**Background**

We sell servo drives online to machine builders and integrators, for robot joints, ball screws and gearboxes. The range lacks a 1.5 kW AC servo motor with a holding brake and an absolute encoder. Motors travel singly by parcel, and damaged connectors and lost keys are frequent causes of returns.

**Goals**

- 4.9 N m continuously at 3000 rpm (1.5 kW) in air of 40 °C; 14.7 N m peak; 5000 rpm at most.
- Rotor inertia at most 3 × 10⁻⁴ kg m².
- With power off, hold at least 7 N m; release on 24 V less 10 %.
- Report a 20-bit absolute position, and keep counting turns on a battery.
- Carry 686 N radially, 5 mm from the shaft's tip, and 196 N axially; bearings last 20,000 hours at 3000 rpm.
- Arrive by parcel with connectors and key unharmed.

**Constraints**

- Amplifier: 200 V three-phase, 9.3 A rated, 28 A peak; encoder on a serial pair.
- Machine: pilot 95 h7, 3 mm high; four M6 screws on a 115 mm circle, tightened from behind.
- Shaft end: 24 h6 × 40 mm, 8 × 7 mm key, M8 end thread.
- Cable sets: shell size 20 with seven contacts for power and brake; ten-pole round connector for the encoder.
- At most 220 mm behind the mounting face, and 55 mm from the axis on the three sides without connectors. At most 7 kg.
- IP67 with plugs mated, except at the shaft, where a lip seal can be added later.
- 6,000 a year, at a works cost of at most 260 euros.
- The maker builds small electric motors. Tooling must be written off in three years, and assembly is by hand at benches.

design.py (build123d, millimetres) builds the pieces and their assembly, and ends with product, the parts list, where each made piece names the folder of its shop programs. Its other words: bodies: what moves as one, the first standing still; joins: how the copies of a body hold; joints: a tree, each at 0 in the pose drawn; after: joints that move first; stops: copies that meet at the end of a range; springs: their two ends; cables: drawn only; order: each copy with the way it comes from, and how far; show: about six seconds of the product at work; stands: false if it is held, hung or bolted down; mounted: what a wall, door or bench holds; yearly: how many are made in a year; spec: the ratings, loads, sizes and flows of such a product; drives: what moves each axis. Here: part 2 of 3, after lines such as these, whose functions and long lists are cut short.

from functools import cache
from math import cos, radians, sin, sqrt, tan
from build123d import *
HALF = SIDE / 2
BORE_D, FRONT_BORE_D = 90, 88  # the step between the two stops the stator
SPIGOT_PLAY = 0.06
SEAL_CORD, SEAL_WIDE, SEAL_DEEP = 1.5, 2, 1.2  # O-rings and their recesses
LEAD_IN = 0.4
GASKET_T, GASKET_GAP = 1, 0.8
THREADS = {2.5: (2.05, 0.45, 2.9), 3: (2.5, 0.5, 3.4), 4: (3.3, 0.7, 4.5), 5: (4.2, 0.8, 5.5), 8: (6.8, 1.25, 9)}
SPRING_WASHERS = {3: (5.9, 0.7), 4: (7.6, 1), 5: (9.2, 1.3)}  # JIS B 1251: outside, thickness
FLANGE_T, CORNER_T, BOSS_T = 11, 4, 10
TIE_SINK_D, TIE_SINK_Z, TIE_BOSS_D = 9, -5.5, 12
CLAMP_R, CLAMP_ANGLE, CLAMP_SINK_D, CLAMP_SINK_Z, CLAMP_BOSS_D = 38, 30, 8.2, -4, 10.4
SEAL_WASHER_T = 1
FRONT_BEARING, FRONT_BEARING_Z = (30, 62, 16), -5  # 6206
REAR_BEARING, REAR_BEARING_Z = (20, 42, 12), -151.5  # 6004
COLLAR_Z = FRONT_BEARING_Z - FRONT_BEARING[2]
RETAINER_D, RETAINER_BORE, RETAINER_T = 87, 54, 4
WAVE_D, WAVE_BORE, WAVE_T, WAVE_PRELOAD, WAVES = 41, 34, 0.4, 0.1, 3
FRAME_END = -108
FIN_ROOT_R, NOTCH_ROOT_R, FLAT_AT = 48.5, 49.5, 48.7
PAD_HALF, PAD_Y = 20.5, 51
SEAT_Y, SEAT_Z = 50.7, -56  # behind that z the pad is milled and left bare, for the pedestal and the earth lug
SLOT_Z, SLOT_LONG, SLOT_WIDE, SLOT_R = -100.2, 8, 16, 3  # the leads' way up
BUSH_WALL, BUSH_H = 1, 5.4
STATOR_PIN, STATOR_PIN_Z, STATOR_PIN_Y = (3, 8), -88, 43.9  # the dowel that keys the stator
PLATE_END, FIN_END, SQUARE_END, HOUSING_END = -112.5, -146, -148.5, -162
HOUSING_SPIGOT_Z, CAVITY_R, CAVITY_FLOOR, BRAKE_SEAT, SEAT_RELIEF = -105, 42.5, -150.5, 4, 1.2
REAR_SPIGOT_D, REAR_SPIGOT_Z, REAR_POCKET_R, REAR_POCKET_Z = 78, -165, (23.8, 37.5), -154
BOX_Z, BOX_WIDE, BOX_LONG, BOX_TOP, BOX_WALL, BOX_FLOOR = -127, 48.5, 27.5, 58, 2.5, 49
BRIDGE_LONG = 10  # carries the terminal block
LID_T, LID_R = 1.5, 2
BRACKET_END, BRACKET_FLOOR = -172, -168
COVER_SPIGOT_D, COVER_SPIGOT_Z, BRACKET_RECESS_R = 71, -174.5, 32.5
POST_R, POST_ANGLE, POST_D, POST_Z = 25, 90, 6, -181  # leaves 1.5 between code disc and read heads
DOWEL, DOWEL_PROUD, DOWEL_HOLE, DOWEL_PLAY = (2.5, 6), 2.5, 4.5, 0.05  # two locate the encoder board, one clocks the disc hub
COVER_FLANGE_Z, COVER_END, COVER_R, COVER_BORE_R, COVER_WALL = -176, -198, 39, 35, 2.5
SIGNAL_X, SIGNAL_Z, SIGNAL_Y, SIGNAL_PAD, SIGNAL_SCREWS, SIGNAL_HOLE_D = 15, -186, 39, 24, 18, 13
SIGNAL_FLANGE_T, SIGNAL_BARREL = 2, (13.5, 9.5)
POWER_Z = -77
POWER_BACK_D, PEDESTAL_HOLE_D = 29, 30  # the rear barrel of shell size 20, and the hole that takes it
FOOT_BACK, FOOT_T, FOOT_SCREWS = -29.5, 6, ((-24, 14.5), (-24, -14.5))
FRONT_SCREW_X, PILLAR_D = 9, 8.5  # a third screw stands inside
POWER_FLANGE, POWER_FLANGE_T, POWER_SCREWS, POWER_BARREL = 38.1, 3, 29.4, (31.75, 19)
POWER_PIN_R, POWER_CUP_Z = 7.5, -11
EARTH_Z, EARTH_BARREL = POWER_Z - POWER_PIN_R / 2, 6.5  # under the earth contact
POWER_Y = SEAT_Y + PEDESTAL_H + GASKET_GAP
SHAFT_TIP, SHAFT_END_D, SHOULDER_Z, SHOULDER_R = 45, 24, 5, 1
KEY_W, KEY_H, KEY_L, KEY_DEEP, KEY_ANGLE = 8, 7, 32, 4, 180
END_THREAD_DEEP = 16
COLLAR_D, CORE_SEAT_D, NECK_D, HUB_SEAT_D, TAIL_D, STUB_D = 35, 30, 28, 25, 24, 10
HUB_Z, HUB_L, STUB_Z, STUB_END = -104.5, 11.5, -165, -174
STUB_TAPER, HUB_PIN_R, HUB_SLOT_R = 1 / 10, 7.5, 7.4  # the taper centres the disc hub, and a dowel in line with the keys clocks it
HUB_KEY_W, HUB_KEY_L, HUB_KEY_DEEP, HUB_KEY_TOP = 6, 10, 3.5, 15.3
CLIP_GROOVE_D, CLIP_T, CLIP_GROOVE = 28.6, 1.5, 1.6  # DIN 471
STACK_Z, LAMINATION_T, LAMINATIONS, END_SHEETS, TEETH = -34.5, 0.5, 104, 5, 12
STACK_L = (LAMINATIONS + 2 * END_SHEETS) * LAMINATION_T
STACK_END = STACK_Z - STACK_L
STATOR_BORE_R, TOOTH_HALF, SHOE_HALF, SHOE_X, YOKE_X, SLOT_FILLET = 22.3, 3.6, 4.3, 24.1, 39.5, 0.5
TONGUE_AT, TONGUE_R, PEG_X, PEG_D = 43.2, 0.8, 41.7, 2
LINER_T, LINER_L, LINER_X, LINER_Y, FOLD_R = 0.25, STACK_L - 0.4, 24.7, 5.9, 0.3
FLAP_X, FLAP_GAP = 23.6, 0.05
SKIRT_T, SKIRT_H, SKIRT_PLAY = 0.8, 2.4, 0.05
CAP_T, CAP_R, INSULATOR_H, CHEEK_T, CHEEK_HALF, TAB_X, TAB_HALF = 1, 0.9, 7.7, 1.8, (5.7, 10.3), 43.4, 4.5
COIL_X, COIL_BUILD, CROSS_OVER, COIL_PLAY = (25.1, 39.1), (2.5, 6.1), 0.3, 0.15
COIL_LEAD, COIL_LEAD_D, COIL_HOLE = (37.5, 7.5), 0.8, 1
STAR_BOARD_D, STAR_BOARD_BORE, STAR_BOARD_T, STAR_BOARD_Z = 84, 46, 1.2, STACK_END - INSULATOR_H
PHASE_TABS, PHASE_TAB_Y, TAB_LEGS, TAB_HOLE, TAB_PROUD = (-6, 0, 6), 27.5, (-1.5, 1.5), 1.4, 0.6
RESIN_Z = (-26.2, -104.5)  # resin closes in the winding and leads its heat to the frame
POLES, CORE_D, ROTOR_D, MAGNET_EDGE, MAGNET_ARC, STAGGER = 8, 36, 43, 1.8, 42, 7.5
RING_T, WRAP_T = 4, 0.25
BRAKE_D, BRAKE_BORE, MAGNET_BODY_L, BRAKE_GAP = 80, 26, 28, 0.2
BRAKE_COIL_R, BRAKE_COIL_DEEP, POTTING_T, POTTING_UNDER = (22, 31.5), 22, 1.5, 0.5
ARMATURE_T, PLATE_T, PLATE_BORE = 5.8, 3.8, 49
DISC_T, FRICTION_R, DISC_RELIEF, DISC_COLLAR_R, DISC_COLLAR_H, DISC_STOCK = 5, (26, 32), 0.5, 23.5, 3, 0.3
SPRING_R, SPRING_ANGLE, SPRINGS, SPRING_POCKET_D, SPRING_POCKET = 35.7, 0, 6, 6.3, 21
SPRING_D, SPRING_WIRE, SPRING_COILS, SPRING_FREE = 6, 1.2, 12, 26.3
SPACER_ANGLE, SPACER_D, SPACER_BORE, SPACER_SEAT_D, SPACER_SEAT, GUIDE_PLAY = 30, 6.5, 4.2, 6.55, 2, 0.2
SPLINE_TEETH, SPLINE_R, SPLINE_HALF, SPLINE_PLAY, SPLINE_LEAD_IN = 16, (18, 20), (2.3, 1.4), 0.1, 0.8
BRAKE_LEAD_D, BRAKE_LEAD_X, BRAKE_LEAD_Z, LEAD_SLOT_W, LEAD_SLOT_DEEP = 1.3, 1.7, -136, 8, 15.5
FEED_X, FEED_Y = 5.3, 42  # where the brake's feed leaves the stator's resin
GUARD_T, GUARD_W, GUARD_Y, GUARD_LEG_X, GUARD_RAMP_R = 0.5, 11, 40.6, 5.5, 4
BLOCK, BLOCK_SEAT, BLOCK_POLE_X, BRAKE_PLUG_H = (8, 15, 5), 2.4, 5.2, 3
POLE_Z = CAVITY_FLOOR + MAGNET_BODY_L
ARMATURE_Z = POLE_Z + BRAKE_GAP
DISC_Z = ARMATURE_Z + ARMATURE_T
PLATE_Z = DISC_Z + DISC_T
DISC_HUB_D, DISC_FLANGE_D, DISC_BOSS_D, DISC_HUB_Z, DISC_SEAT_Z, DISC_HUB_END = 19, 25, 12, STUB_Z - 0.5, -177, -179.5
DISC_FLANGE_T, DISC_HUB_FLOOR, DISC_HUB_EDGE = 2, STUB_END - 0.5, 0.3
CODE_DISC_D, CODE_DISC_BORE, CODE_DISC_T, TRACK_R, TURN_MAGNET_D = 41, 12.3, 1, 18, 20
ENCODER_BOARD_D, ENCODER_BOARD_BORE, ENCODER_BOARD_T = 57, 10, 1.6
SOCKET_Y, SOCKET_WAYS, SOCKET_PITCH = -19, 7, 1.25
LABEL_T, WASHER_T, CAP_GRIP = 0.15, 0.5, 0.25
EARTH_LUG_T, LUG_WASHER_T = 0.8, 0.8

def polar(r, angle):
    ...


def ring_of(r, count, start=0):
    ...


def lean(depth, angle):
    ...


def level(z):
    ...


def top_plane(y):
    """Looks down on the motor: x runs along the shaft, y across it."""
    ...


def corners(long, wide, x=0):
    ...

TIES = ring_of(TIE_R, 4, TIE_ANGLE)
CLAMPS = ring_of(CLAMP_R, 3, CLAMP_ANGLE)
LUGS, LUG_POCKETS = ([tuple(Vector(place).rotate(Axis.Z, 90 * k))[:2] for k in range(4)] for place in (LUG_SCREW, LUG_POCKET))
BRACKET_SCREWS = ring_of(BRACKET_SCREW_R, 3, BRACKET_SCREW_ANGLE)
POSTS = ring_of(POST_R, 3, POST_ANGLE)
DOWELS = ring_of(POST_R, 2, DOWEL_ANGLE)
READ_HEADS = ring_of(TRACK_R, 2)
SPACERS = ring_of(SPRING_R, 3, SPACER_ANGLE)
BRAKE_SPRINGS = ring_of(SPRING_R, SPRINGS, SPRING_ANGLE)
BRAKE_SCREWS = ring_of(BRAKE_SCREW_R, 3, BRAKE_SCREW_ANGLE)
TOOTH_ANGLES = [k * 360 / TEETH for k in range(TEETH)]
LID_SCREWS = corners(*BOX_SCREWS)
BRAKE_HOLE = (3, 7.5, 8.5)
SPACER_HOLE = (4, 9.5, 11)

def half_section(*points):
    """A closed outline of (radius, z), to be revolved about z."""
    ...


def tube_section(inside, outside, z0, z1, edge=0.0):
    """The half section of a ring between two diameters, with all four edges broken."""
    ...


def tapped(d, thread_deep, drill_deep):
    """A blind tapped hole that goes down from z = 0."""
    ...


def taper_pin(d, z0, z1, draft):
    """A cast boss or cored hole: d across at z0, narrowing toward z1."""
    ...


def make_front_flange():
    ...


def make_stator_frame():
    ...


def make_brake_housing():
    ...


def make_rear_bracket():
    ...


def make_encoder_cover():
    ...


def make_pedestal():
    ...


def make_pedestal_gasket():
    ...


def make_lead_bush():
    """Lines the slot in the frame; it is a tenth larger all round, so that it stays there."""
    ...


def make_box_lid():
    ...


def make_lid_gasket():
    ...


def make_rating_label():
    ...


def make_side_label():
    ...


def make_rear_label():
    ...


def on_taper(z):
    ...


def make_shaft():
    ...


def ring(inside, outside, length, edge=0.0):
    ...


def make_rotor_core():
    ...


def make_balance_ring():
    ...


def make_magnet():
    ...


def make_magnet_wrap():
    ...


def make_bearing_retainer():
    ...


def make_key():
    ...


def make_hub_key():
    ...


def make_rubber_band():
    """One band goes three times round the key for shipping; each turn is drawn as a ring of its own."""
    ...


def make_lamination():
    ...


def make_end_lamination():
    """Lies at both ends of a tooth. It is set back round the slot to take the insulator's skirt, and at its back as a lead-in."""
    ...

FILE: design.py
def on_flap(x, off):
    """A point that lies so far from the slot's middle line."""
    return x, lean(x, 180 / TEETH) - off / cos(radians(180 / TEETH))


def liner_line(inset):
    """One face of a liner: along shoe, tooth and yoke, and back along the slot's middle."""
    x0, x1, y = LINER_X + inset, YOKE_X - inset, TOOTH_HALF + inset
    tip = Vector(on_flap(FLAP_X, FLAP_GAP)) + Vector(polar(inset, 180 / TEETH - 90))
    return [(x0, LINER_Y), (x0, y), (x1, y), on_flap(x1, FLAP_GAP + inset), (tip.X, tip.Y)]


def liner_film(line):
    outer, inner = line(0), line(LINER_T)
    with BuildPart() as film:
        with BuildSketch() as section:
            Polygon(*outer, *reversed(inner), align=None)
            for face, r in ((inner, FOLD_R), (outer, FOLD_R + LINER_T)):
                fillet([section.vertices().sort_by_distance(fold)[0] for fold in face[1:-1]], r)
        extrude(amount=LINER_L / 2, both=True)
    return film.part


def make_slot_liner():
    """It goes in as an L. Its lip turns up against the shoe; its flap stands open while the tooth is wound, and is then folded over the coil."""
    return liner_film(liner_line)


CHEEK_X = (COIL_X[0] - CHEEK_T / 2, COIL_X[1] + COIL_PLAY + CHEEK_T / 2)


def make_insulator():
    """Sits on the end of a tooth: a saddle for the end turns between two cheeks, a skirt that goes under the liners, and a peg for the hole in the yoke."""
    saddle, inner = TOOTH_HALF + LINER_T, CHEEK_X[0] - CHEEK_T / 2
    with BuildPart() as insulator:
        with BuildSketch(Plane.YZ.offset(CHEEK_X[0])) as section:
            Rectangle(2 * saddle, CAP_T, align=(Align.CENTER, Align.MIN))
            fillet(section.vertices().group_by(Axis.Y)[-1], CAP_R)
        extrude(amount=CHEEK_X[1] - CHEEK_X[0])
        with BuildSketch():
            for x, half in zip(CHEEK_X, CHEEK_HALF):
                with Locations((x, 0)):
                    RectangleRounded(CHEEK_T, 2 * half, 0.3)
        extrude(amount=INSULATOR_H, taper=1)
        with BuildSketch():
            with Locations((TAB_X, 0)):
                RectangleRounded(TAB_X - CHEEK_X[1], 2 * TAB_HALF, 0.6, align=(Align.MAX, Align.CENTER))
        extrude(amount=CAP_T, taper=1)
        with BuildSketch() as skirt:
            side = [(inner, CHEEK_HALF[0]), (LINER_X, CHEEK_HALF[0]), (LINER_X, TOOTH_HALF), (YOKE_X, TOOTH_HALF), (YOKE_X, CHEEK_HALF[1]),
                    (YOKE_X + SKIRT_T, CHEEK_HALF[1]), (YOKE_X + SKIRT_T, TOOTH_HALF - SKIRT_T), (LINER_X, TOOTH_HALF - SKIRT_T)]
            Polygon(*reversed(side), *[(x, -y) for x, y in side], align=None)
            fillet([v for v in skirt.vertices() if abs(v.X - inner) < 0.01], 0.3)
            fillet([v for v in skirt.vertices() if v.X > YOKE_X - 0.01 and abs(v.Y) < TOOTH_HALF + 0.01], SLOT_FILLET)
        extrude(amount=SKIRT_H, dir=(0, 0, -1))
        with Locations((PEG_X, 0)):
            add(taper_pin(PEG_D - 0.02, 0, -2, 0.5))
    return insulator.part


COIL_CORE = (2 * (TOOTH_HALF + LINER_T), STACK_L + 2 * CAP_T)


def coil_outside():
    """The layers build as high over the tooth's ends as in the slot, and a little more where the wire crosses over."""
    with BuildPart() as outside:
        for x, build in zip(COIL_X, COIL_BUILD):
            with BuildSketch(Plane.YZ.offset(x)):
                RectangleRounded(COIL_CORE[0] + 2 * build, COIL_CORE[1] + 2 * (build + CROSS_OVER), build + CAP_R)
        loft()
        with BuildSketch(level(-STACK_L / 2)):
            with Locations(*[(COIL_LEAD[0], j * COIL_LEAD[1]) for j in (1, -1)]):
                Circle(COIL_LEAD_D / 2)
        extrude(amount=-(INSULATOR_H + STAR_BOARD_T + 1))
    return outside.part


def make_coil():
    """138 turns on one tooth, drawn as one body with its two lead ends."""
    with BuildPart() as coil:
        add(coil_outside())
        with BuildSketch(Plane.YZ):
            RectangleRounded(*COIL_CORE, CAP_R)
        extrude(amount=YOKE_X, mode=Mode.SUBTRACT)
        # The first and last turns follow the liner's folds
        with BuildSketch():
            with Locations(*[(x, j * COIL_CORE[0] / 2) for x in COIL_X for j in (1, -1)]):
                Rectangle(0.3, 0.3, rotation=45)
        extrude(amount=STACK_L / 2, both=True, mode=Mode.SUBTRACT)
    return coil.part


def make_stator_potting():
    """Poured round a mandrel. It fills every gap; drawn are its two caps and a wedge in each slot's mouth."""
    middle, under_board = STACK_Z - STACK_L / 2, STAR_BOARD_Z - STAR_BOARD_T
    with BuildPart() as wound_tooth:
        add(coil_outside())
        for x, half in zip(CHEEK_X, CHEEK_HALF):
            with Locations((x, 0)):
                Box(CHEEK_T + 2 * COIL_PLAY + 0.1, 2 * half, STACK_L + 2 * INSULATOR_H + 0.2)
        with Locations((TAB_X + 0.2, 0)):
            Box(TAB_X - CHEEK_X[1], 2 * TAB_HALF + 0.2, STACK_L + 2 * CAP_T + 0.2, align=(Align.MAX, Align.CENTER, Align.CENTER))
    with BuildPart() as resin:
        revolve(tube_section(2 * STATOR_BORE_R, FRONT_BORE_D, STACK_Z, RESIN_Z[0]), Axis.Z)
        revolve(tube_section(2 * STATOR_BORE_R, BORE_D, STACK_END, RESIN_Z[1]), Axis.Z)
        with Locations(*[Pos(0, 0, middle) * Rot(0, 0, angle) for angle in TOOTH_ANGLES]):
            add(wound_tooth.part, mode=Mode.SUBTRACT)
        revolve(tube_section(STAR_BOARD_BORE, STAR_BOARD_D, STAR_BOARD_Z, under_board), Axis.Z, mode=Mode.SUBTRACT)
        # The room of the terminals and their leads, and the way out for the brake's
        with Locations((0, PHASE_TAB_Y - 3.2, under_board + 0.1)):
            Box(2 * PHASE_TABS[-1] + 4.4, BORE_D / 2, 3.3, align=(Align.CENTER, Align.MIN, Align.MAX), mode=Mode.SUBTRACT)
        with Locations(*[(x, PHASE_TAB_Y + leg, STAR_BOARD_Z) for x in PHASE_TABS for leg in TAB_LEGS]):
            Cylinder(TAB_HOLE / 2, 2 * TAB_PROUD, mode=Mode.SUBTRACT)
        with Locations(*[(side * FEED_X, FEED_Y - 1, under_board) for side in (1, -1)]):
            Box(BRAKE_LEAD_D + 0.4, 6, 6, align=(Align.CENTER, Align.MIN, Align.MAX), mode=Mode.SUBTRACT)
        with BuildSketch(level(STACK_Z)):
            with PolarLocations(STATOR_BORE_R + 0.75, TEETH, 180 / TEETH):
                Rectangle(1.4, 2.8)
        extrude(amount=-STACK_L)
    return resin.part


def coil_lead_holes():
    """On the connection board, which faces rearward: the start and the finish of each coil."""
    return [[tuple(Vector(COIL_LEAD[0], j * COIL_LEAD[1]).rotate(Axis.Z, 180 - a))[:2] for j in (-1, 1)] for a in TOOTH_ANGLES]


def make_connection_board():
    with BuildPart() as board:
        with BuildSketch():
            Circle(STAR_BOARD_D / 2)
            Circle(STAR_BOARD_BORE / 2, mode=Mode.SUBTRACT)
            with Locations(*[hole for pair in coil_lead_holes() for hole in pair]):
                Circle(COIL_HOLE / 2, mode=Mode.SUBTRACT)
            with Locations(*[(x, PHASE_TAB_Y + leg) for x in PHASE_TABS for leg in TAB_LEGS]):
                Circle(TAB_HOLE / 2, mode=Mode.SUBTRACT)
        extrude(amount=STAR_BOARD_T)
    return board.part


def make_phase_terminal():
    with BuildPart() as terminal:
        Box(3.4, 6, 3, align=(Align.CENTER, Align.CENTER, Align.MIN))
        chamfer(terminal.edges().filter_by(Axis.Y).group_by(Axis.Z)[-1], 0.8)
        with Locations(*[(0, leg) for leg in TAB_LEGS]):
            Cylinder(0.6, STAR_BOARD_T + TAB_PROUD, align=(Align.CENTER, Align.CENTER, Align.MAX))
    return terminal.part


# ---------------------------------------------------------------- brake

def lead_slot(z):
    """The way of the coil's leads through the outer pole; it is open to the pole face, so that the coil goes in with them."""
    with BuildSketch(level(z)) as slot:
        with Locations((0, sum(BRAKE_COIL_R) / 2)):
            Rectangle(LEAD_SLOT_W, BRAKE_D / 4, align=(Align.CENTER, Align.MIN))
    return slot.sketch


def make_magnet_body():
    """Drawn from its back; the pole faces are at the top."""
    with BuildPart() as body:
        revolve(tube_section(BRAKE_BORE, BRAKE_D - SPIGOT_PLAY, 0, MAGNET_BODY_L, LEAD_IN), Axis.Z)
        revolve(tube_section(2 * BRAKE_COIL_R[0], 2 * BRAKE_COIL_R[1], MAGNET_BODY_L - BRAKE_COIL_DEEP, MAGNET_BODY_L), Axis.Z, mode=Mode.SUBTRACT)
        extrude(lead_slot(MAGNET_BODY_L), amount=-LEAD_SLOT_DEEP, mode=Mode.SUBTRACT)
        with Locations((0, 0, MAGNET_BODY_L)):
            with Locations(*BRAKE_SPRINGS):
                Hole(SPRING_POCKET_D / 2, SPRING_POCKET)
            with Locations(*SPACERS):
                Hole(SPACER_SEAT_D / 2, SPACER_SEAT)
        with Locations(*[(x, y, MAGNET_BODY_L - SPACER_SEAT) for x, y in SPACERS]):
            add(tapped(*SPACER_HOLE), mode=Mode.SUBTRACT)
        with Locations(*[Pos(x, y, 0) * Rot(180, 0, 0) for x, y in BRAKE_SCREWS]):
            add(tapped(*BRAKE_HOLE), mode=Mode.SUBTRACT)
    return body.part


def make_brake_coil():
    return ring(2 * BRAKE_COIL_R[0] + 0.2, 2 * BRAKE_COIL_R[1] - 0.2, BRAKE_COIL_DEEP - POTTING_T - POTTING_UNDER, 0.5)


def make_brake_potting():
    """Covers the coil and fills the slot round its leads; the pole face is at z = 0."""
    with BuildPart() as resin:
        extrude(lead_slot(-POTTING_UNDER), amount=POTTING_UNDER - LEAD_SLOT_DEEP)
        revolve(tube_section(2 * BRAKE_COIL_R[1], BRAKE_D - 2 * LEAD_IN, 0, -LEAD_SLOT_DEEP), Axis.Z, mode=Mode.INTERSECT)
        revolve(tube_section(2 * BRAKE_COIL_R[0], 2 * BRAKE_COIL_R[1], -POTTING_UNDER, -POTTING_UNDER - POTTING_T), Axis.Z)
        with Locations(top_plane(BRAKE_D / 2)):
            with Locations(*[(BRAKE_LEAD_Z - POLE_Z, side * BRAKE_LEAD_X) for side in (1, -1)]):
                Hole(BRAKE_LEAD_D / 2 + 0.1, BRAKE_D / 4)
    return resin.part


def make_armature():
    with BuildPart() as armature:
        with BuildSketch() as outline:
            Circle(BRAKE_D / 2)
            with PolarLocations(SPRING_R + 5, len(SPACERS), SPACER_ANGLE):
                SlotCenterToCenter(10, SPACER_D + GUIDE_PLAY, mode=Mode.SUBTRACT)
            fillet([v for v in outline.vertices() if abs(sqrt(v.X ** 2 + v.Y ** 2) - BRAKE_D / 2) < 0.01 and abs(v.Y) > 1], 1)
            Circle(BRAKE_BORE / 2, mode=Mode.SUBTRACT)
        extrude(amount=ARMATURE_T)
    return armature.part


def make_fixed_plate():
    with BuildPart() as plate:
        with BuildSketch():
            Circle(BRAKE_D / 2)
            Circle(PLATE_BORE / 2, mode=Mode.SUBTRACT)
        extrude(amount=PLATE_T)
        with Locations(*SPACERS):
            Hole(THREADS[4][2] / 2)
    return plate.part


def make_brake_spacer():
    return ring(SPACER_BORE, SPACER_D, PLATE_Z - POLE_Z + SPACER_SEAT)


def make_brake_spring():
    return ring(SPRING_D - 2 * SPRING_WIRE, SPRING_D, SPRING_POCKET + BRAKE_GAP)


def spline_outline(play=0.0, z=0.0):
    """The hub's teeth, or the disc's gaps, which are larger by the play all round."""
    (root, tip), (foot, crest) = SPLINE_R, SPLINE_HALF
    slope = (foot - crest) / (tip - root)
    wider = play * (sqrt(1 + slope ** 2) - slope)
    tooth = [(root + play, -foot - wider), (tip + play, -crest - wider), (tip + play, crest + wider), (root + play, foot + wider)]
    with BuildSketch(level(z)) as outline:
        Polygon(*[tuple(Vector(p).rotate(Axis.Z, k * 360 / SPLINE_TEETH))[:2] for k in range(SPLINE_TEETH) for p in tooth], align=None)
        fillet(outline.vertices(), 0.5)
    return outline.sketch


def hub_bore(bore):
    with BuildSketch() as outline:
        Circle(bore / 2)
        with Locations((HUB_KEY_TOP - 3, 0)):
            RectangleRounded(6, HUB_KEY_W + 0.02, 0.3)
    return outline.sketch


def hub_blank(bore):
    with BuildPart() as hub:
        with BuildSketch():
            add(spline_outline())
            add(hub_bore(bore), mode=Mode.SUBTRACT)
        extrude(amount=HUB_L)
        add([taper_pin(HUB_SEAT_D + 1, z, z + way * LEAD_IN, 45) for z, way in ((0, 1), (HUB_L, -1))], mode=Mode.SUBTRACT)
        # The teeth are bevelled at the end that finds the disc; a land is left for the punch's edge
        land = SPLINE_R[1] - 0.15
        revolve(half_section((land - SPLINE_LEAD_IN, 0), (land + 1, 0), (land + 1, SPLINE_LEAD_IN), (land, SPLINE_LEAD_IN)), Axis.Z, mode=Mode.SUBTRACT)
    return hub.part


def make_brake_hub():
    return hub_blank(HUB_SEAT_D)


@cache
def disc_moulding():
    """One piece of friction compound: the band that rubs, a thinner web, and a collar that lengthens the spline toward the hub."""
    (inner, outer), low, high = FRICTION_R, -DISC_STOCK, DISC_T + DISC_STOCK
    web, top = DISC_T - DISC_RELIEF, DISC_T + DISC_COLLAR_H
    with BuildPart() as disc:
        revolve(half_section((0, DISC_RELIEF), (inner - 0.8, DISC_RELIEF), (inner, low), (outer, low), (outer - 0.1, high), (inner, high), (inner - 0.8, web),
                             (DISC_COLLAR_R, web), (DISC_COLLAR_R - 0.1, top), (0, top)), Axis.Z)
        stations = ((0, DISC_RELIEF), (lean(top, 0.6), top - SPLINE_LEAD_IN), (SPLINE_LEAD_IN, top))
        loft([spline_outline(SPLINE_PLAY + wider, z) for wider, z in stations], ruled=True, mode=Mode.SUBTRACT)
    return disc.part


def make_friction_disc():
    with BuildPart() as disc:
        add(disc_moulding())
        for z, way in ((0, -1), (DISC_T, 1)):
            revolve(tube_section(2 * DISC_COLLAR_R + 2, BRAKE_D, z, z + way), Axis.Z, mode=Mode.SUBTRACT)
    return disc.part


def guard_line(inset):
    """One face of the guard, about the middle of the bridge: over the bridge, down the window, and forward along the channel."""
    leg, foot = GUARD_LEG_X + inset, GUARD_Y - BOX_FLOOR + inset
    return [(-BRIDGE_LONG / 2, inset), (leg, inset), (leg, foot), (HOUSING_SPIGOT_Z - BOX_Z, foot)]


def make_lead_guard():
    """Keeps the brake's feed off the armature, and turns its ends up into the box as the housing goes on."""
    under, over = guard_line(0), guard_line(GUARD_T)
    with BuildPart() as guard:
        with BuildSketch(Plane.XZ) as section:
            Polygon(*under, *reversed(over), align=None)
            for fold, r in ((under[1], GUARD_T), (over[1], 2 * GUARD_T), (over[2], GUARD_RAMP_R), (under[2], GUARD_RAMP_R + GUARD_T)):
                fillet(section.vertices().sort_by_distance(fold)[0], r)
        extrude(amount=GUARD_W / 2, both=True)
        Hole(THREADS[3][2] / 2, 1)
    return guard.part


def pole_shrouds(z, play):
    """One is round and one square, so that the plug goes in one way only."""
    with BuildSketch(level(z)) as shrouds:
        with Locations((0, BLOCK_POLE_X)):
            Circle(1.4 + play / 2)
        with Locations((0, -BLOCK_POLE_X)):
            Rectangle(2.8 + play, 2.8 + play)
    return shrouds.sketch


def make_terminal_block():
    with BuildPart() as block:
        Box(*BLOCK, align=(Align.CENTER, Align.CENTER, Align.MIN))
        with Locations((0, 0, BLOCK[2])):
            CounterBoreHole(1.6, 2.9, BLOCK[2] - BLOCK_SEAT)
        extrude(pole_shrouds(BLOCK[2], 0), amount=-4, mode=Mode.SUBTRACT)
    return block.part


def make_brake_plug():
    with BuildPart() as plug:
        Box(*BLOCK[:2], BRAKE_PLUG_H, align=(Align.CENTER, Align.CENTER, Align.MIN))
        chamfer(plug.edges().group_by(Axis.Z)[-1], 0.4)
        extrude(pole_shrouds(0, 0.04), amount=-3.6)
    return plug.part


# ---------------------------------------------------------------- encoder

def make_disc_hub():
    boss, hole, edge, back = DISC_BOSS_D / 2, THREADS[4][2] / 2, DISC_HUB_EDGE, DISC_SEAT_Z + DISC_FLANGE_T
    with BuildPart() as hub:
        revolve(half_section((on_taper(DISC_HUB_Z)[0] + edge, DISC_HUB_Z), (DISC_HUB_D / 2, DISC_HUB_Z), (DISC_HUB_D / 2, back), (DISC_FLANGE_D / 2, back),
                             (DISC_FLANGE_D / 2, DISC_SEAT_Z), (boss, DISC_SEAT_Z), (boss, DISC_HUB_END + edge), (boss - edge, DISC_HUB_END),
                             (hole, DISC_HUB_END), (hole, DISC_HUB_FLOOR), on_taper(DISC_HUB_FLOOR), on_taper(DISC_HUB_Z - edge)), Axis.Z)
        with BuildSketch(level(DISC_HUB_Z)):
            with Locations((HUB_SLOT_R + 2, 0)):
                SlotCenterToCenter(4, DOWEL[0] + DOWEL_PLAY)
        extrude(amount=-DOWEL_PROUD, mode=Mode.SUBTRACT)
    return hub.part


def make_code_disc():
    """Its bore is wide, so that its track can be centred on the hub's taper, under a microscope, before the adhesive sets."""
    return ring(CODE_DISC_BORE, CODE_DISC_D, CODE_DISC_T)


def make_turn_magnet():
    return ring(DISC_BOSS_D + 0.1, TURN_MAGNET_D, DISC_SEAT_Z - CODE_DISC_T - DISC_HUB_END)


def make_read_head():
    with BuildPart() as head:
        Box(7, 8, 1.5, align=(Align.CENTER, Align.CENTER, Align.MIN))
    return head.part


BOARD_DOWELS = [(-x, y) for x, y in DOWELS]


def make_encoder_board():
    """Its parts face rearward, so its x runs against the motor's."""
    with BuildPart() as board:
        with BuildSketch():
            Circle(ENCODER_BOARD_D / 2)
            Circle(ENCODER_BOARD_BORE / 2, mode=Mode.SUBTRACT)
            with Locations(*POSTS):
                Circle(2.7 / 2, mode=Mode.SUBTRACT)
            with Locations(*BOARD_DOWELS):
                Circle((DOWEL[0] + DOWEL_PLAY) / 2, mode=Mode.SUBTRACT)
        extrude(amount=ENCODER_BOARD_T)
    return board.part


def make_encoder_socket():
    """JST GH, seven ways, side entry; its mouth faces -y."""
    with BuildPart() as socket:
        Box(12, 4.1, 4.25, align=(Align.CENTER, Align.CENTER, Align.MIN))
        with Locations((0, -0.5, 2.2)):
            Box(10.1, 3.2, 3.1, mode=Mode.SUBTRACT)
    return socket.part


def make_encoder_plug():
    with BuildPart() as plug:
        with Locations((0, -1.75, 2.2)):
            Box(10.14, 5.7, 3.14)
        with Locations((0, -3.4, 4.2)):
            Box(4, 2.4, 1)
    return plug.part


# ---------------------------------------------------------------- connectors and standard parts

def receptacle(flange, flange_t, screws, barrel, back_d, back_z, pins, pin_d, cup_z):
    """A box-mount receptacle; the underside of its flange is at z = 0."""
    d, high = barrel
    bore, floor = d * 0.82, flange_t + 3
    with BuildPart() as shell:
        with BuildSketch():
            RectangleRounded(flange, flange, (flange - screws) / 2 - 0.5)
            with Locations(*corners(screws, screws)):
                Circle(1.6, mode=Mode.SUBTRACT)
        extrude(amount=flange_t)
        revolve(half_section((0, back_z), (back_d / 2, back_z), (back_d / 2, 0), (d / 2 - 1, 0), (d / 2 - 1, flange_t + 2), (d / 2, flange_t + 3),
                             (d / 2, flange_t + high - 0.6), (d / 2 - 0.6, flange_t + high), (bore / 2, flange_t + high), (bore / 2, floor), (0, floor)), Axis.Z)
        with Locations((bore / 2, 0, floor)):
            Box(d / 12, d / 14, high - 4, align=(Align.CENTER, Align.CENTER, Align.MIN))
        with BuildSketch(level(cup_z)):
            with Locations(*pins):
                Circle(pin_d / 2)
        extrude(amount=high - cup_z)
    return shell.part


POWER_PINS = [*ring_of(POWER_PIN_R, 6, 0), (0, 0)]
SIGNAL_PINS = [(x * 2.2, y * 2.2) for x, row in ((-1, (-1, 0, 1)), (0, (-1.5, -0.5, 0.5, 1.5)), (1, (-1, 0, 1))) for y in row]
SIGNAL_CUP_Z = -8


def make_power_receptacle():
    return receptacle(POWER_FLANGE, POWER_FLANGE_T, POWER_SCREWS, POWER_BARREL, POWER_BACK_D, -7, POWER_PINS, 2.4, POWER_CUP_Z)


def make_encoder_receptacle():
    return receptacle(SIGNAL_PAD, SIGNAL_FLANGE_T, SIGNAL_SCREWS, SIGNAL_BARREL, 12, -5, SIGNAL_PINS, 1, SIGNAL_CUP_Z)


def receptacle_gasket(flange, screws, hole):
    with BuildPart() as gasket:
        with BuildSketch():
            RectangleRounded(flange, flange, (flange - screws) / 2 - 0.5)
            Circle(hole / 2, mode=Mode.SUBTRACT)
            with Locations(*corners(screws, screws)):
                Circle(1.6, mode=Mode.SUBTRACT)
        extrude(amount=GASKET_T)
    return gasket.part


def make_power_gasket():
    return receptacle_gasket(POWER_FLANGE, POWER_SCREWS, PEDESTAL_HOLE_D)


def make_encoder_gasket():
    return receptacle_gasket(SIGNAL_PAD, SIGNAL_SCREWS, SIGNAL_HOLE_D)


def cap_section(foot, edge, high, dome, shoulder):
    with BuildSketch(Plane.XZ) as section:
        Polygon((0, 0), (foot, 0), (edge, high - dome), (0, high), align=None)
        fillet(section.vertices().sort_by(Axis.X)[-1], shoulder)
    return section.sketch


def cap(barrel_d, wall, flare, high, dome, shoulder, pip):
    """A dip-moulded cap, thicker toward its crown, where the drip stays; it grips the barrel's thread."""
    r = barrel_d / 2 - CAP_GRIP
    with BuildPart() as piece:
        revolve(cap_section(r + wall, r + wall + flare, high, dome, shoulder), Axis.Z)
        revolve(half_section((0, high - 1), (pip * 2, high - 1), (pip * 0.7, high + pip * 0.3), (pip * 0.25, high + pip), (0, high + pip)), Axis.Z)
        revolve(cap_section(r, r + 0.01, high - wall - flare, dome, shoulder - wall - flare), Axis.Z, mode=Mode.SUBTRACT)
    return piece.part


def make_power_cap():
    return cap(POWER_BARREL[0], 1.2, 1.5, 28.5, 1.5, 7, 2)


def make_encoder_cap():
    return cap(SIGNAL_BARREL[0], 1, 0.8, 13, 0.5, 4.5, 0.8)


def make_earth_lug():
    with BuildPart() as lug:
        with BuildSketch():
            Circle(4)
            with Locations((0, 4.5)):
                Rectangle(3.6, 5)
            Circle(2.15, mode=Mode.SUBTRACT)
        extrude(amount=EARTH_LUG_T)
        with Locations((0, EARTH_BARREL, 0)):
            Box(3.6, 3.4, 5, align=(Align.CENTER, Align.CENTER, Align.MIN))
    return lug.part


def bearing_rings(bore, outside, wide):
    """The inner ring with its raceway, and the outer ring with its seals and, as one torus, its balls."""
    land, rim = bore + (outside - bore) * 0.32, outside - (outside - bore) * 0.25
    with BuildPart() as track:
        with Locations((0, 0, wide / 2)):
            Torus((bore + outside) / 4, (outside - bore) * 0.14)
    with BuildPart() as inner:
        revolve(tube_section(bore, land, 0, wide, 0.5), Axis.Z)
        add(track.part, mode=Mode.SUBTRACT)
    with BuildPart() as outer:
        revolve(half_section((land / 2, 0.5), (rim / 2, 0.5), (rim / 2, 0), (outside / 2 - 0.5, 0), (outside / 2, 0.5), (outside / 2, wide - 0.5),
                             (outside / 2 - 0.5, wide), (rim / 2, wide), (rim / 2, wide - 0.5), (land / 2, wide - 0.5)), Axis.Z)
        add(track.part)
    return inner.part, outer.part


def circlip(groove_d, thick, wide):
    with BuildPart() as clip:
        with BuildSketch():
            with Locations((-wide / 5, 0)):
                Circle(groove_d / 2 + wide * 0.8)
            with Locations(*[polar(groove_d / 2 + 2.4, a) for a in (12, -12)]):
                Circle(2.2)
                Circle(1, mode=Mode.SUBTRACT)
            Circle(groove_d / 2, mode=Mode.SUBTRACT)
            with Locations((groove_d / 2, 0)):
                Rectangle(12, 2, mode=Mode.SUBTRACT)
        extrude(amount=thick)
    return clip.part


def make_wave_washer():
    """Stands 3 high when free and presses bearing and bracket apart with 45 N; drawn only a tenth into each."""
    rise = (REAR_BEARING_Z - REAR_BEARING[2] - REAR_SPIGOT_Z + 2 * WAVE_PRELOAD - WAVE_T) / 2
    rims = [Edge.make_spline([(*polar(d / 2, a), rise * (1 + cos(radians(WAVES * a)))) for a in range(0, 360, 10)], periodic=True) for d in (WAVE_BORE, WAVE_D)]
    with BuildPart() as washer:
        add(Solid.extrude(Face.make_surface_from_curves(*rims), (0, 0, WAVE_T)))
    return washer.part


def o_ring(bore):
    with BuildPart() as seal:
        Torus((bore + SEAL_CORD) / 2, SEAL_CORD / 2)
    return seal.part


def spring_washer(d):
    return ring(d + 0.1, *SPRING_WASHERS[d])


def dowel(d, length):
    """ISO 2338; it stands on z = 0."""
    with BuildPart() as pin:
        Cylinder(d / 2, length, align=(Align.CENTER, Align.CENTER, Align.MIN))
        chamfer(pin.edges().filter_by(GeomType.CIRCLE), d / 10)
    return pin.part


def screw(d, length, head):
    """ISO 4762 socket, ISO 7380 button or ISO 7045 pan head; the head bears at z = 0."""
    wide, high, drive = {"socket": {3: (5.5, 3, 2.5), 4: (7, 4, 3), 5: (8.5, 5, 4)}, "button": {4: (7.6, 2.2, 2.5)},
                         "pan": {2.5: (5, 2.1, 2.8), 3: (5.6, 2.4, 3.1), 4: (8, 3.1, 4.4)}}[head][d]
    tip = 0.12 * d
    with BuildPart() as piece:
        revolve(half_section((0, -length), (d / 2 - tip, -length), (d / 2, tip - length), (d / 2, 0), (wide / 2, 0), (wide / 2, high), (0, high)), Axis.Z)
        crown = piece.edges().filter_by(GeomType.CIRCLE).sort_by(Axis.Z)[-1]
        if head == "socket":
            chamfer(crown, d / 12)
        else:
            fillet(crown, high * (0.55 if head == "pan" else 0.85))
        with BuildSketch(level(high)):
            if head == "pan":
                Rectangle(drive, d / 4)
                Rectangle(d / 4, drive)
            else:
                RegularPolygon(drive / 2, 6, major_radius=False)
        extrude(amount=-0.55 * high, mode=Mode.SUBTRACT)
    return piece.part


# ---------------------------------------------------------------- places

MOTOR = Location(Plane(origin=(0, 0, HALF), x_dir=(0, 1, 0), z_dir=(1, 0, 0)))
REARWARD = Rot(0, 180, 0)
GASKET_SINK = (GASKET_T - GASKET_GAP) / 2
LID_Y = BOX_TOP + GASKET_GAP
SIGNAL_FLANGE_Y = SIGNAL_Y + GASKET_GAP
BLOCK_Y = BOX_FLOOR + GUARD_T


def along(z, x=0.0, y=0.0, turn=0.0):
    """A place on the shaft's line, or beside it."""
    return MOTOR * Pos(x, y, z) * Rot(0, 0, turn)


def on_top(z, x, y):
    """A place for a piece that stands upright on the motor."""
    return Pos(z, x, HALF + y)


def point(x, y, z):
    return [z, x, HALF + y]


if __name__ == "__main__":
    lamination, end_lamination, liner, insulator, coil = make_lamination(), make_end_lamination(), make_slot_liner(), make_insulator(), make_coil()
    front_inner, front_outer = bearing_rings(*FRONT_BEARING)
    rear_inner, rear_outer = bearing_rings(*REAR_BEARING)
    magnet, balance_ring, spacer, spring = make_magnet(), make_balance_ring(), make_brake_spacer(), make_brake_spring()
    terminal, band, read_head, small_dowel = make_phase_terminal(), make_rubber_band(), make_read_head(), dowel(*DOWEL)

    washer, small_washer, seal_washer = ring(3.2, 7, WASHER_T), ring(3.2, 6, WASHER_T), ring(4.2, 7.9, SEAL_WASHER_T)
    lock_m3, lock_m4, lock_m5 = (spring_washer(d) for d in SPRING_WASHERS)
    lock_t3, lock_t4, lock_t5 = (thick for _, thick in SPRING_WASHERS.values())
    m5x16, m5x55, m4x25, m4x22, m3x10, m3x8 = (screw(*size, "socket") for size in ((5, 16), (5, 55), (4, 25), (4, 22), (3, 10), (3, 8)))
    pan_m3x8, pan_m3x10, pan_m3x12, pan_m25x6 = (screw(*size, "pan") for size in ((3, 8), (3, 10), (3, 12), (2.5, 6)))
    button_m4x25 = screw(4, 25, "button")
    middle = STACK_Z - STACK_L / 2
    sheets = [STACK_END + k * LAMINATION_T for k in range(LAMINATIONS + 2 * END_SHEETS)]
    power_screws = corners(POWER_SCREWS, POWER_SCREWS, POWER_Z)
    signal_screws = [(z, SIGNAL_X + x) for z, x in corners(SIGNAL_SCREWS, SIGNAL_SCREWS, SIGNAL_Z)]

    assembly = Compound(children=[
        MOTOR * make_front_flange(),  # Front flange-1
        MOTOR * make_stator_frame(),  # Stator frame-1
        MOTOR * make_brake_housing(),  # Brake housing-1
        MOTOR * make_rear_bracket(),  # Rear bracket-1
        MOTOR * make_encoder_cover(),  # Encoder cover-1
        *[along(TIE_SINK_Z, x, y) * m5x16 for x, y in TIES],  # Flange bolt
        *[along(SQUARE_END - lock_t5, x, y) * lock_m5 for x, y in TIES],  # Bolt washer
        *[along(SQUARE_END - lock_t5, x, y) * REARWARD * m5x55 for x, y in TIES],  # Housing bolt
        *[along(BRACKET_FLOOR, x, y) * REARWARD * m3x8 for x, y in BRACKET_SCREWS],  # Bracket screw
        *[along(COVER_FLANGE_Z - lock_t4, x, y) * lock_m4 for x, y in LUGS],  # Cover washer
        *[along(COVER_FLANGE_Z - lock_t4, x, y) * REARWARD * m4x25 for x, y in LUGS],  # Cover screw
        along(-FLANGE_T - SEAL_DEEP / 2) * o_ring(FRONT_BORE_D),  # Flange seal-1
        along(FRAME_END + SEAL_DEEP / 2) * o_ring(BORE_D),  # Frame seal-1
        along(HOUSING_END - SEAL_DEEP / 2) * o_ring(REAR_SPIGOT_D),  # Bracket seal-1
        along(BRACKET_END - SEAL_DEEP / 2) * o_ring(COVER_SPIGOT_D),  # Cover seal-1

        along(0, turn=KEY_ANGLE) * make_shaft(),  # Shaft-1
        along(SHAFT_TIP, *polar(SHAFT_END_D / 2 - KEY_DEEP, KEY_ANGLE), KEY_ANGLE) * make_key(),  # Key-1
        *[along(z, turn=KEY_ANGLE) * band for z in (30, 32, 34)],  # Rubber band
        along(STACK_END) * make_rotor_core(),  # Rotor core-1
        *[along(z) * balance_ring for z in (STACK_Z, STACK_END - RING_T)],  # Balance ring
        *[along(z, turn=k * 360 / POLES + shift) * magnet for z, shift in ((middle, 0), (STACK_END, STAGGER)) for k in range(POLES)],  # Magnet
        along(STACK_END - RING_T + 1) * make_magnet_wrap(),  # Magnet wrap-1
        along(COLLAR_Z) * front_inner,  # Front bearing inner-1
        along(COLLAR_Z) * front_outer,  # Front bearing outer-1
        along(FRONT_BEARING_Z) * circlip(CLIP_GROOVE_D, CLIP_T, 3.5),  # Front circlip-1
        along(COLLAR_Z - RETAINER_T) * make_bearing_retainer(),  # Bearing retainer-1
        *[along(CLAMP_SINK_Z, x, y) * seal_washer for x, y in CLAMPS],  # Sealing washer
        *[along(CLAMP_SINK_Z + SEAL_WASHER_T, x, y) * m4x22 for x, y in CLAMPS],  # Retainer screw
        along(REAR_BEARING_Z - REAR_BEARING[2]) * rear_inner,  # Rear bearing inner-1
        along(REAR_BEARING_Z - REAR_BEARING[2]) * rear_outer,  # Rear bearing outer-1
        along(REAR_SPIGOT_Z - WAVE_PRELOAD) * make_wave_washer(),  # Wave washer-1

        *[along(z, turn=a) * lamination for a in TOOTH_ANGLES for z in sheets[END_SHEETS:-END_SHEETS]],  # Lamination
        *[along(z, turn=a) * end_lamination for a in TOOTH_ANGLES for z in sheets[:END_SHEETS] + sheets[-END_SHEETS:]],  # End lamination
        *[along(middle, turn=a) * Rot(flip, 0, 0) * liner for a in TOOTH_ANGLES for flip in (0, 180)],  # Slot liner
        *[along(z, turn=a) * Rot(flip, 0, 0) * insulator for a in TOOTH_ANGLES for z, flip in ((STACK_Z, 0), (STACK_END, 180))],  # Insulator
        *[along(middle, turn=a) * coil for a in TOOTH_ANGLES],  # Coil
        along(STAR_BOARD_Z) * REARWARD * make_connection_board(),  # Connection board-1
        *[along(STAR_BOARD_Z - STAR_BOARD_T, x, PHASE_TAB_Y) * REARWARD * terminal for x in PHASE_TABS],  # Phase terminal
        on_top(STATOR_PIN_Z, 0, STATOR_PIN_Y) * dowel(*STATOR_PIN),  # Stator pin-1
        MOTOR * make_stator_potting(),  # Stator potting-1

        along(CAVITY_FLOOR) * make_magnet_body(),  # Magnet body-1
        along(POLE_Z - BRAKE_COIL_DEEP) * make_brake_coil(),  # Brake coil-1
        along(POLE_Z) * make_brake_potting(),  # Brake potting-1
        *[along(REAR_POCKET_Z, x, y) * REARWARD * m3x10 for x, y in BRAKE_SCREWS],  # Brake screw
        *[along(POLE_Z - SPRING_POCKET, x, y) * spring for x, y in BRAKE_SPRINGS],  # Brake spring
        *[along(POLE_Z - SPACER_SEAT, x, y) * spacer for x, y in SPACERS],  # Brake spacer
        along(ARMATURE_Z) * make_armature(),  # Armature-1
        along(DISC_Z, turn=KEY_ANGLE) * make_friction_disc(),  # Friction disc-1
        along(PLATE_Z) * make_fixed_plate(),  # Fixed plate-1
        *[along(PLATE_Z + PLATE_T, x, y) * button_m4x25 for x, y in SPACERS],  # Plate screw
        along(HUB_Z - HUB_L, turn=KEY_ANGLE) * make_brake_hub(),  # Brake hub-1
        along(HUB_Z - HUB_L / 2, *polar(HUB_SEAT_D / 2 - HUB_KEY_DEEP, KEY_ANGLE), KEY_ANGLE) * make_hub_key(),  # Hub key-1
        on_top(BOX_Z, 0, BOX_FLOOR) * make_lead_guard(),  # Lead guard-1
        on_top(BOX_Z, 0, BLOCK_Y) * make_terminal_block(),  # Terminal block-1
        on_top(BOX_Z, 0, BLOCK_Y + BLOCK_SEAT) * pan_m3x8,  # Block screw-1
        on_top(BOX_Z, 0, BLOCK_Y + BLOCK[2]) * make_brake_plug(),  # Brake plug-1
        on_top(BOX_Z, 0, BOX_TOP - GASKET_SINK) * make_lid_gasket(),  # Lid gasket-1
        on_top(BOX_Z, 0, LID_Y) * make_box_lid(),  # Box lid-1
        *[on_top(BOX_Z + z, x, LID_Y + LID_T) * washer for z, x in LID_SCREWS],  # Washer
        *[on_top(BOX_Z + z, x, LID_Y + LID_T + WASHER_T) * lock_m3 for z, x in LID_SCREWS],  # Lock washer
        *[on_top(BOX_Z + z, x, LID_Y + LID_T + WASHER_T + lock_t3) * pan_m3x8 for z, x in LID_SCREWS],  # Lid screw

        along(STUB_Z - DOWEL_PROUD, *polar(HUB_PIN_R, KEY_ANGLE)) * small_dowel,  # Hub pin-1
        along(0, turn=KEY_ANGLE) * make_disc_hub(),  # Disc hub-1
        along(DISC_SEAT_Z - CODE_DISC_T) * make_code_disc(),  # Code disc-1
        along(DISC_HUB_END) * make_turn_magnet(),  # Turn magnet-1
        along(DISC_HUB_END) * REARWARD * screw(4, 16, "socket"),  # Hub screw-1
        *[along(POST_Z - DOWEL_PROUD, x, y) * small_dowel for x, y in DOWELS],  # Board pin
        along(POST_Z) * REARWARD * make_encoder_board(),  # Encoder board-1
        *[along(POST_Z, x, y) * read_head for x, y in READ_HEADS],  # Read head
        along(POST_Z - ENCODER_BOARD_T, 0, SOCKET_Y) * REARWARD * make_encoder_socket(),  # Encoder socket-1
        along(POST_Z - ENCODER_BOARD_T, 0, SOCKET_Y) * REARWARD * make_encoder_plug(),  # Encoder plug-1
        *[along(POST_Z - ENCODER_BOARD_T, x, y) * REARWARD * pan_m25x6 for x, y in POSTS],  # Board screw
        on_top(SIGNAL_Z, SIGNAL_X, SIGNAL_Y - GASKET_SINK) * make_encoder_gasket(),  # Encoder gasket-1
        on_top(SIGNAL_Z, SIGNAL_X, SIGNAL_FLANGE_Y) * make_encoder_receptacle(),  # Encoder receptacle-1
        *[on_top(z, x, SIGNAL_FLANGE_Y + SIGNAL_FLANGE_T) * small_washer for z, x in signal_screws],  # Encoder washer
        *[on_top(z, x, SIGNAL_FLANGE_Y + SIGNAL_FLANGE_T + WASHER_T) * pan_m3x8 for z, x in signal_screws],  # Encoder screw
        on_top(SIGNAL_Z, SIGNAL_X, SIGNAL_FLANGE_Y + SIGNAL_FLANGE_T) * make_encoder_cap(),  # Encoder cap-1

        on_top(SLOT_Z, 0, SEAT_Y - BUSH_H - 0.2) * make_lead_bush(),  # Lead bush-1
        on_top(EARTH_Z, 0, SEAT_Y) * make_earth_lug(),  # Earth lug-1
        on_top(EARTH_Z, 0, SEAT_Y + EARTH_LUG_T) * ring(4.3, 9, LUG_WASHER_T),  # Lug washer-1
        on_top(EARTH_Z, 0, SEAT_Y + EARTH_LUG_T + LUG_WASHER_T) * lock_m4,  # Earth washer-1
        on_top(EARTH_Z, 0, SEAT_Y + EARTH_LUG_T + LUG_WASHER_T + lock_t4) * screw(4, 8, "pan"),  # Earth screw-1
        on_top(POWER_Z, 0, SEAT_Y - GASKET_SINK) * make_pedestal_gasket(),  # Pedestal gasket-1
        on_top(POWER_Z, 0, SEAT_Y) * make_pedestal(),  # Pedestal-1
        *[on_top(POWER_Z + z, x, SEAT_Y + FOOT_T) * lock_m3 for z, x in FOOT_SCREWS],  # Lock washer
        *[on_top(POWER_Z + z, x, SEAT_Y + FOOT_T + lock_t3) * pan_m3x12 for z, x in FOOT_SCREWS],  # Pedestal screw
        on_top(POWER_Z + FRONT_SCREW_X, 0, SEAT_Y + FOOT_T) * lock_m4,  # Earth washer-2
        on_top(POWER_Z + FRONT_SCREW_X, 0, SEAT_Y + FOOT_T + lock_t4) * screw(4, 12, "socket"),  # Pillar screw-1
        on_top(POWER_Z, 0, POWER_Y - GASKET_GAP - GASKET_SINK) * make_power_gasket(),  # Power gasket-1
        on_top(POWER_Z, 0, POWER_Y) * make_power_receptacle(),  # Power receptacle-1
        *[on_top(z, x, POWER_Y + POWER_FLANGE_T) * washer for z, x in power_screws],  # Washer
        *[on_top(z, x, POWER_Y + POWER_FLANGE_T + WASHER_T) * lock_m3 for z, x in power_screws],  # Lock washer
        *[on_top(z, x, POWER_Y + POWER_FLANGE_T + WASHER_T + lock_t3) * pan_m3x10 for z, x in power_screws],  # Power screw
        on_top(POWER_Z, 0, POWER_Y + POWER_FLANGE_T) * make_power_cap(),  # Power cap-1

        on_top(-34.5, 0, PAD_Y) * make_rating_label(),  # Rating label-1
        on_top(-61.5, FLAT_AT, 0) * Rot(-90, 0, 0) * make_side_label(),  # Side label-1
        along(COVER_END, -1, -3) * REARWARD * make_rear_label(),  # Rear label-1
    ])


# ---------------------------------------------------------------- product

FRONT, REAR, UP, DOWN, KEY_SIDE = [1, 0, 0], [-1, 0, 0], [0, 0, 1], [0, 0, -1], [0, -1, 0]
BLACK, BRIGHT = "#17151a paint", "zinc steel"
FRONT_BEARING_NAME = "ball bearing 6206-2RZ C3, 30 x 62 x 16, sealed with non-contact seals, polyurea grease to 160 C"
REAR_BEARING_NAME = "ball bearing 6004-2RZ C3, 20 x 42 x 12, sealed with non-contact seals, polyurea grease to 160 C, creep-proof, with two O-rings on its outer ring"


def copies(name, count, first=1):
    return [f"{name}-{n}" for n in range(first, first + count)]


def put(what, way=None, travel=30, **more):
    step = {"put": [what] if isinstance(what, str) else what, **more}
    return {**step, "from": way, "travel": travel} if way else step


def made(name, material, finish, **more):
    return {name: {"folder": name.lower().replace(" ", "_"), "material": material, "finish": finish, **more}}


def bought(name, what, finish=None, material=None, grams=None, **more):
    given = {"bought": what, "finish": finish, "material": material, "grams": grams, **more}
    return {name: {key: value for key, value in given.items() if value is not None}}


def stack(tooth):
    """A tooth's sheets, from the rear."""
    ends = copies("End lamination", 2 * END_SHEETS, 2 * END_SHEETS * tooth + 1)
    return [*ends[:END_SHEETS], *copies("Lamination", LAMINATIONS, tooth * LAMINATIONS + 1), *ends[END_SHEETS:]]


def tooth_joins(tooth):
    sheets, coil = stack(tooth), f"Coil-{tooth + 1}"
    front, rear = copies("Insulator", 2, 2 * tooth + 1)
    return [*[[a, b, "glue"] for a, b in zip(sheets, sheets[1:])],
            [front, sheets[-1], "glue"], [rear, sheets[0], "glue"], [coil, front, "tie"], [coil, "Connection board-1", "solder"],
            *[[piece, "Stator potting-1", "glue"] for piece in (coil, sheets[0], sheets[-1])],
            *[[liner, coil, "glue"] for liner in copies("Slot liner", 2, 2 * tooth + 1)]]


def tooth_steps(tooth):
    front, rear = copies("Insulator", 2, 2 * tooth + 1)
    liners = copies("Slot liner", 2, 2 * tooth + 1)
    sides = [[0, *polar(1, TOOTH_ANGLES[tooth] + turn)] for turn in (90, -90)]
    return {"group": f"tooth {tooth + 1}", "steps": [
        put(stack(tooth)[0]), *[put(sheet, FRONT, 2) for sheet in stack(tooth)[1:]], put(front, FRONT, 10), put(rear, REAR, 10),
        *[put(liner, side, 12) for liner, side in zip(liners, sides)], put(f"Coil-{tooth + 1}", in_place="wound")]}


def lead(d, finish, *stations):
    """A wire through stations (x, y, z, heading) given about the shaft's line."""
    return {"d": d, "finish": f"{finish} plastic", "through": [["stator", point(x, y, z), way] for x, y, z, way in stations]}


CUP_Y, LEAD_Z, RUN_Y, BEND_R = POWER_Y + POWER_CUP_Z, STAR_BOARD_Z - STAR_BOARD_T - 1.5, 57.8, 4.5


def phase_lead(colour, pin, lane, tab):
    z, x = POWER_Z + POWER_PINS[pin][0], POWER_PINS[pin][1]
    return lead(2.4, colour, (x, CUP_Y, z, DOWN), (lane, RUN_Y, LEAD_Z + 8, REAR), (lane, RUN_Y - 8, LEAD_Z, DOWN),
                (lane, BORE_D / 2 - 1, LEAD_Z, DOWN), (tab, PHASE_TAB_Y + 3, LEAD_Z, DOWN))


def brake_feed(pin):
    z, x = POWER_Z + POWER_PINS[pin][0], POWER_PINS[pin][1]
    side, rise, plug_y = x / abs(x), BOX_Z + BLOCK[0] / 2 + BEND_R, BLOCK_Y + BLOCK[2] + BRAKE_PLUG_H / 2
    down, up = side * FEED_X, side * (GUARD_W / 2 - 1)
    return lead(BRAKE_LEAD_D, "yellow", (x, CUP_Y, z, DOWN), (side * 10, RUN_Y, z - 9, REAR), (down, RUN_Y, LEAD_Z + 6, REAR), (down, RUN_Y - 6, LEAD_Z, DOWN),
                (down, FEED_Y + BEND_R, LEAD_Z, DOWN), (down, FEED_Y, LEAD_Z - BEND_R, REAR), (up, FEED_Y, rise + BEND_R, REAR),
                (up, FEED_Y + BEND_R, rise, UP), (up, plug_y - BEND_R, rise, UP), (up, plug_y, rise - BEND_R, REAR))


def brake_coil_lead(side):
    x, y, block = side * BRAKE_LEAD_X, BLOCK_Y + BLOCK[2] / 2, BOX_Z - BLOCK[0] / 2
    return lead(BRAKE_LEAD_D, "blue", (x, sqrt((BRAKE_COIL_R[1] - 0.1) ** 2 - x ** 2), BRAKE_LEAD_Z, UP), (x, BRAKE_D / 2, BRAKE_LEAD_Z, UP),
                (side * (BLOCK_POLE_X - 1), y - block + BRAKE_LEAD_Z, BRAKE_LEAD_Z, UP), (side * (BLOCK_POLE_X - 1), y, block, FRONT))


def encoder_lead(way, colour, pin):
    x, y, z = (way - SOCKET_WAYS // 2) * SOCKET_PITCH, SOCKET_Y - 4.6, POST_Z - ENCODER_BOARD_T - 2.2
    cup_z, cup_x = SIGNAL_Z + SIGNAL_PINS[pin][0], SIGNAL_X + SIGNAL_PINS[pin][1]
    return lead(0.8, colour, (x, y, z, DOWN), (x, y - 3.8, z - 3.8, REAR), (x, y, z - 7.6, UP), (x + SIGNAL_X, 14, z - 7.6, UP),
                (cup_x, SIGNAL_FLANGE_Y + SIGNAL_CUP_Z, cup_z, UP))


ROTOR = ["Shaft-1", "Key-1", *copies("Rubber band", 3), "Rotor core-1", *copies("Balance ring", 2), *copies("Magnet", 2 * POLES), "Magnet wrap-1",
         "Front bearing inner-1", "Rear bearing inner-1", "Front circlip-1", "Brake hub-1", "Hub key-1",
         "Hub pin-1", "Disc hub-1", "Code disc-1", "Turn magnet-1", "Hub screw-1"]

product = {
    "name": "AC servo motor 1.5 kW with holding brake and absolute encoder",
    "yearly": 6000,
    "pieces": {
        **made("Front flange", "aluminium A380", "aluminium"),  # only its face is bright; edges and back are painted black
        **made("Stator frame", "aluminium 6063-T6", BLACK),
        **made("Brake housing", "aluminium A380", BLACK),
        **made("Rear bracket", "aluminium A380", BLACK),
        **made("Encoder cover", "aluminium A380", BLACK),
        **made("Pedestal", "aluminium A380", BLACK),
        **made("Box lid", "steel DC01", BLACK),
        **made("Lid gasket", "rubber NBR", "black rubber"),
        **made("Pedestal gasket", "rubber NBR", "black rubber"),
        **made("Lead bush", "rubber NBR", "black rubber"),
        **made("Rating label", "PET", "white plastic"),
        **made("Side label", "PET", "white plastic"),
        **made("Rear label", "PET", "white plastic"),
        **made("Shaft", "steel C45", "steel", threads=[{"male": False, "d": 8, "pitch": THREADS[8][1], "from": [0, 0, SHAFT_TIP], "to": [0, 0, SHAFT_TIP - END_THREAD_DEEP]}]),
        **made("Rotor core", "structural steel S355", "steel"),
        **made("Balance ring", "aluminium 6061-T6", "aluminium"),
        **made("Bearing retainer", "mild steel S235", BRIGHT),
        **made("Lamination", "electrical steel M400-50A", "steel"),
        **made("End lamination", "electrical steel M400-50A", "steel"),
        **made("Slot liner", "PET", "#e8e2c8 plastic", flexible=True, set=True),  # the film is faced with aramid paper on both sides, class F (155 C)
        **made("Insulator", "PPS-GF40", "#e6e0d0 plastic"),  # bears class F (155 C), and is V0 by nature
        **made("Connection board", "FR4", "green"),
        **made("Magnet body", "mild steel S235", BRIGHT),
        **made("Armature", "mild steel S235", "steel"),
        **made("Fixed plate", "mild steel S235", "steel"),
        **made("Brake spacer", "free-cutting steel 11SMnPb30", "steel"),
        **made("Brake spring", "spring steel", "blackened steel"),
        **made("Brake hub", "sintered steel", "steel"),
        **made("Friction disc", "bakelite", "#4a3526 plastic"),  # a holding-brake compound bound with phenolic resin, static friction 0.35
        **made("Lead guard", "PET", "#e8e2c8 plastic", flexible=True),
        **made("Disc hub", "stainless steel 303", "stainless steel"),
        **made("Encoder board", "FR4", "green"),
        **bought("Coil", "enamelled copper wire 0.56 class F, 138 turns, 2.3 A", "copper", "copper", 45),
        **bought("Stator potting", "alumina-filled epoxy potting resin, class F, 1 W/m K", "#3a3a3c plastic", "epoxy resin", 110),
        **bought("Magnet", "sintered NdFeB arc magnet N42SH, 28.5 long, nickel plated", "nickel", "neodymium magnet", 9),  # magnetised on the rotor, north and south in turn
        **bought("Magnet wrap", "glass-fibre banding tape with epoxy", "#c9b46a plastic", "epoxy resin", 4),
        **bought("Brake coil", "enamelled copper wire 0.33, 1400 turns, taped: brake coil 24 V 12 W", "copper", "copper", 180),
        **bought("Brake potting", "epoxy potting resin", "black plastic", "epoxy resin", 4),
        **bought("Front bearing inner", FRONT_BEARING_NAME, "steel", "bearing steel 100Cr6", 60),
        **bought("Front bearing outer", FRONT_BEARING_NAME, "steel", "bearing steel 100Cr6", 140),
        **bought("Rear bearing inner", REAR_BEARING_NAME, "steel", "bearing steel 100Cr6", 20),
        **bought("Rear bearing outer", REAR_BEARING_NAME, "steel", "bearing steel 100Cr6", 49),
        **bought("Wave washer", "wave washer 34 x 41 x 0.4, free height 3, for bearing preload", "blackened steel", "spring steel", 1.3, flexible=True),
        **bought("Front circlip", "circlip DIN 471 30 x 1.5", "blackened steel", "spring steel", 3.3, flexible=True),
        **bought("Key", "parallel key DIN 6885 B 8 x 7 x 32", "steel", "steel C45", 14),
        **bought("Hub key", "parallel key DIN 6885 A 6 x 6 x 10", "steel", "steel C45", 2.5),
        **bought("Rubber band", "rubber band 1.2 x 1.1", "#c8923c rubber", "rubber NR", 0.1),
        **bought("Flange seal", "ORING 88x1.5"),
        **bought("Frame seal", "ORING 90x1.5"),
        **bought("Bracket seal", "ORING 78x1.5"),
        **bought("Cover seal", "ORING 71x1.5"),
        **bought("Power receptacle", "box receptacle 20-15P with 7 snap-in crimp pins, the earth pin bonded to its shell, 23 A 500 V", BLACK, "aluminium", 45),
        **bought("Encoder receptacle", "panel receptacle CM10-R10P, 10 pins, 3 A", BLACK, "zinc", 14),
        **bought("Power gasket", "flange gasket for shell size 20", "black rubber", "rubber NBR", 1),
        **bought("Encoder gasket", "flange gasket for CM10", "black rubber", "rubber NBR", 0.5),
        **bought("Power cap", "dip-moulded vinyl cap for 1 1/4 inch threads", "black plastic", "TPE", 7),
        **bought("Encoder cap", "dip-moulded vinyl cap 13 mm", "black plastic", "TPE", 1),
        **bought("Phase terminal", "crimp board terminal 2.5 mm2, 30 A", "tin", "copper", 0.5),
        **bought("Earth lug", "ring terminal M4 for 1.5 mm2, earth", "tin", "copper", 0.8),
        **bought("Terminal block", "keyed socket block, 2 poles, 6 A 250 V", "#e6e0d0 plastic", "PA6", 1.5),
        **bought("Brake plug", "keyed plug with 2 snap-in crimp contacts, 6 A 250 V", "white plastic", "PA6", 0.8),
        **bought("Code disc", "reflective chrome-on-glass code disc 41 x 12.3 x 1, 512 lines and an absolute track", "chrome", "glass", 3),
        **bought("Read head", "reflective optical encoder chip, 3.3 V 25 mA, to 125 C: regulated LED, differential sine and cosine, 11-bit interpolator, SPI",
                 "black plastic", "epoxy resin", 0.2),
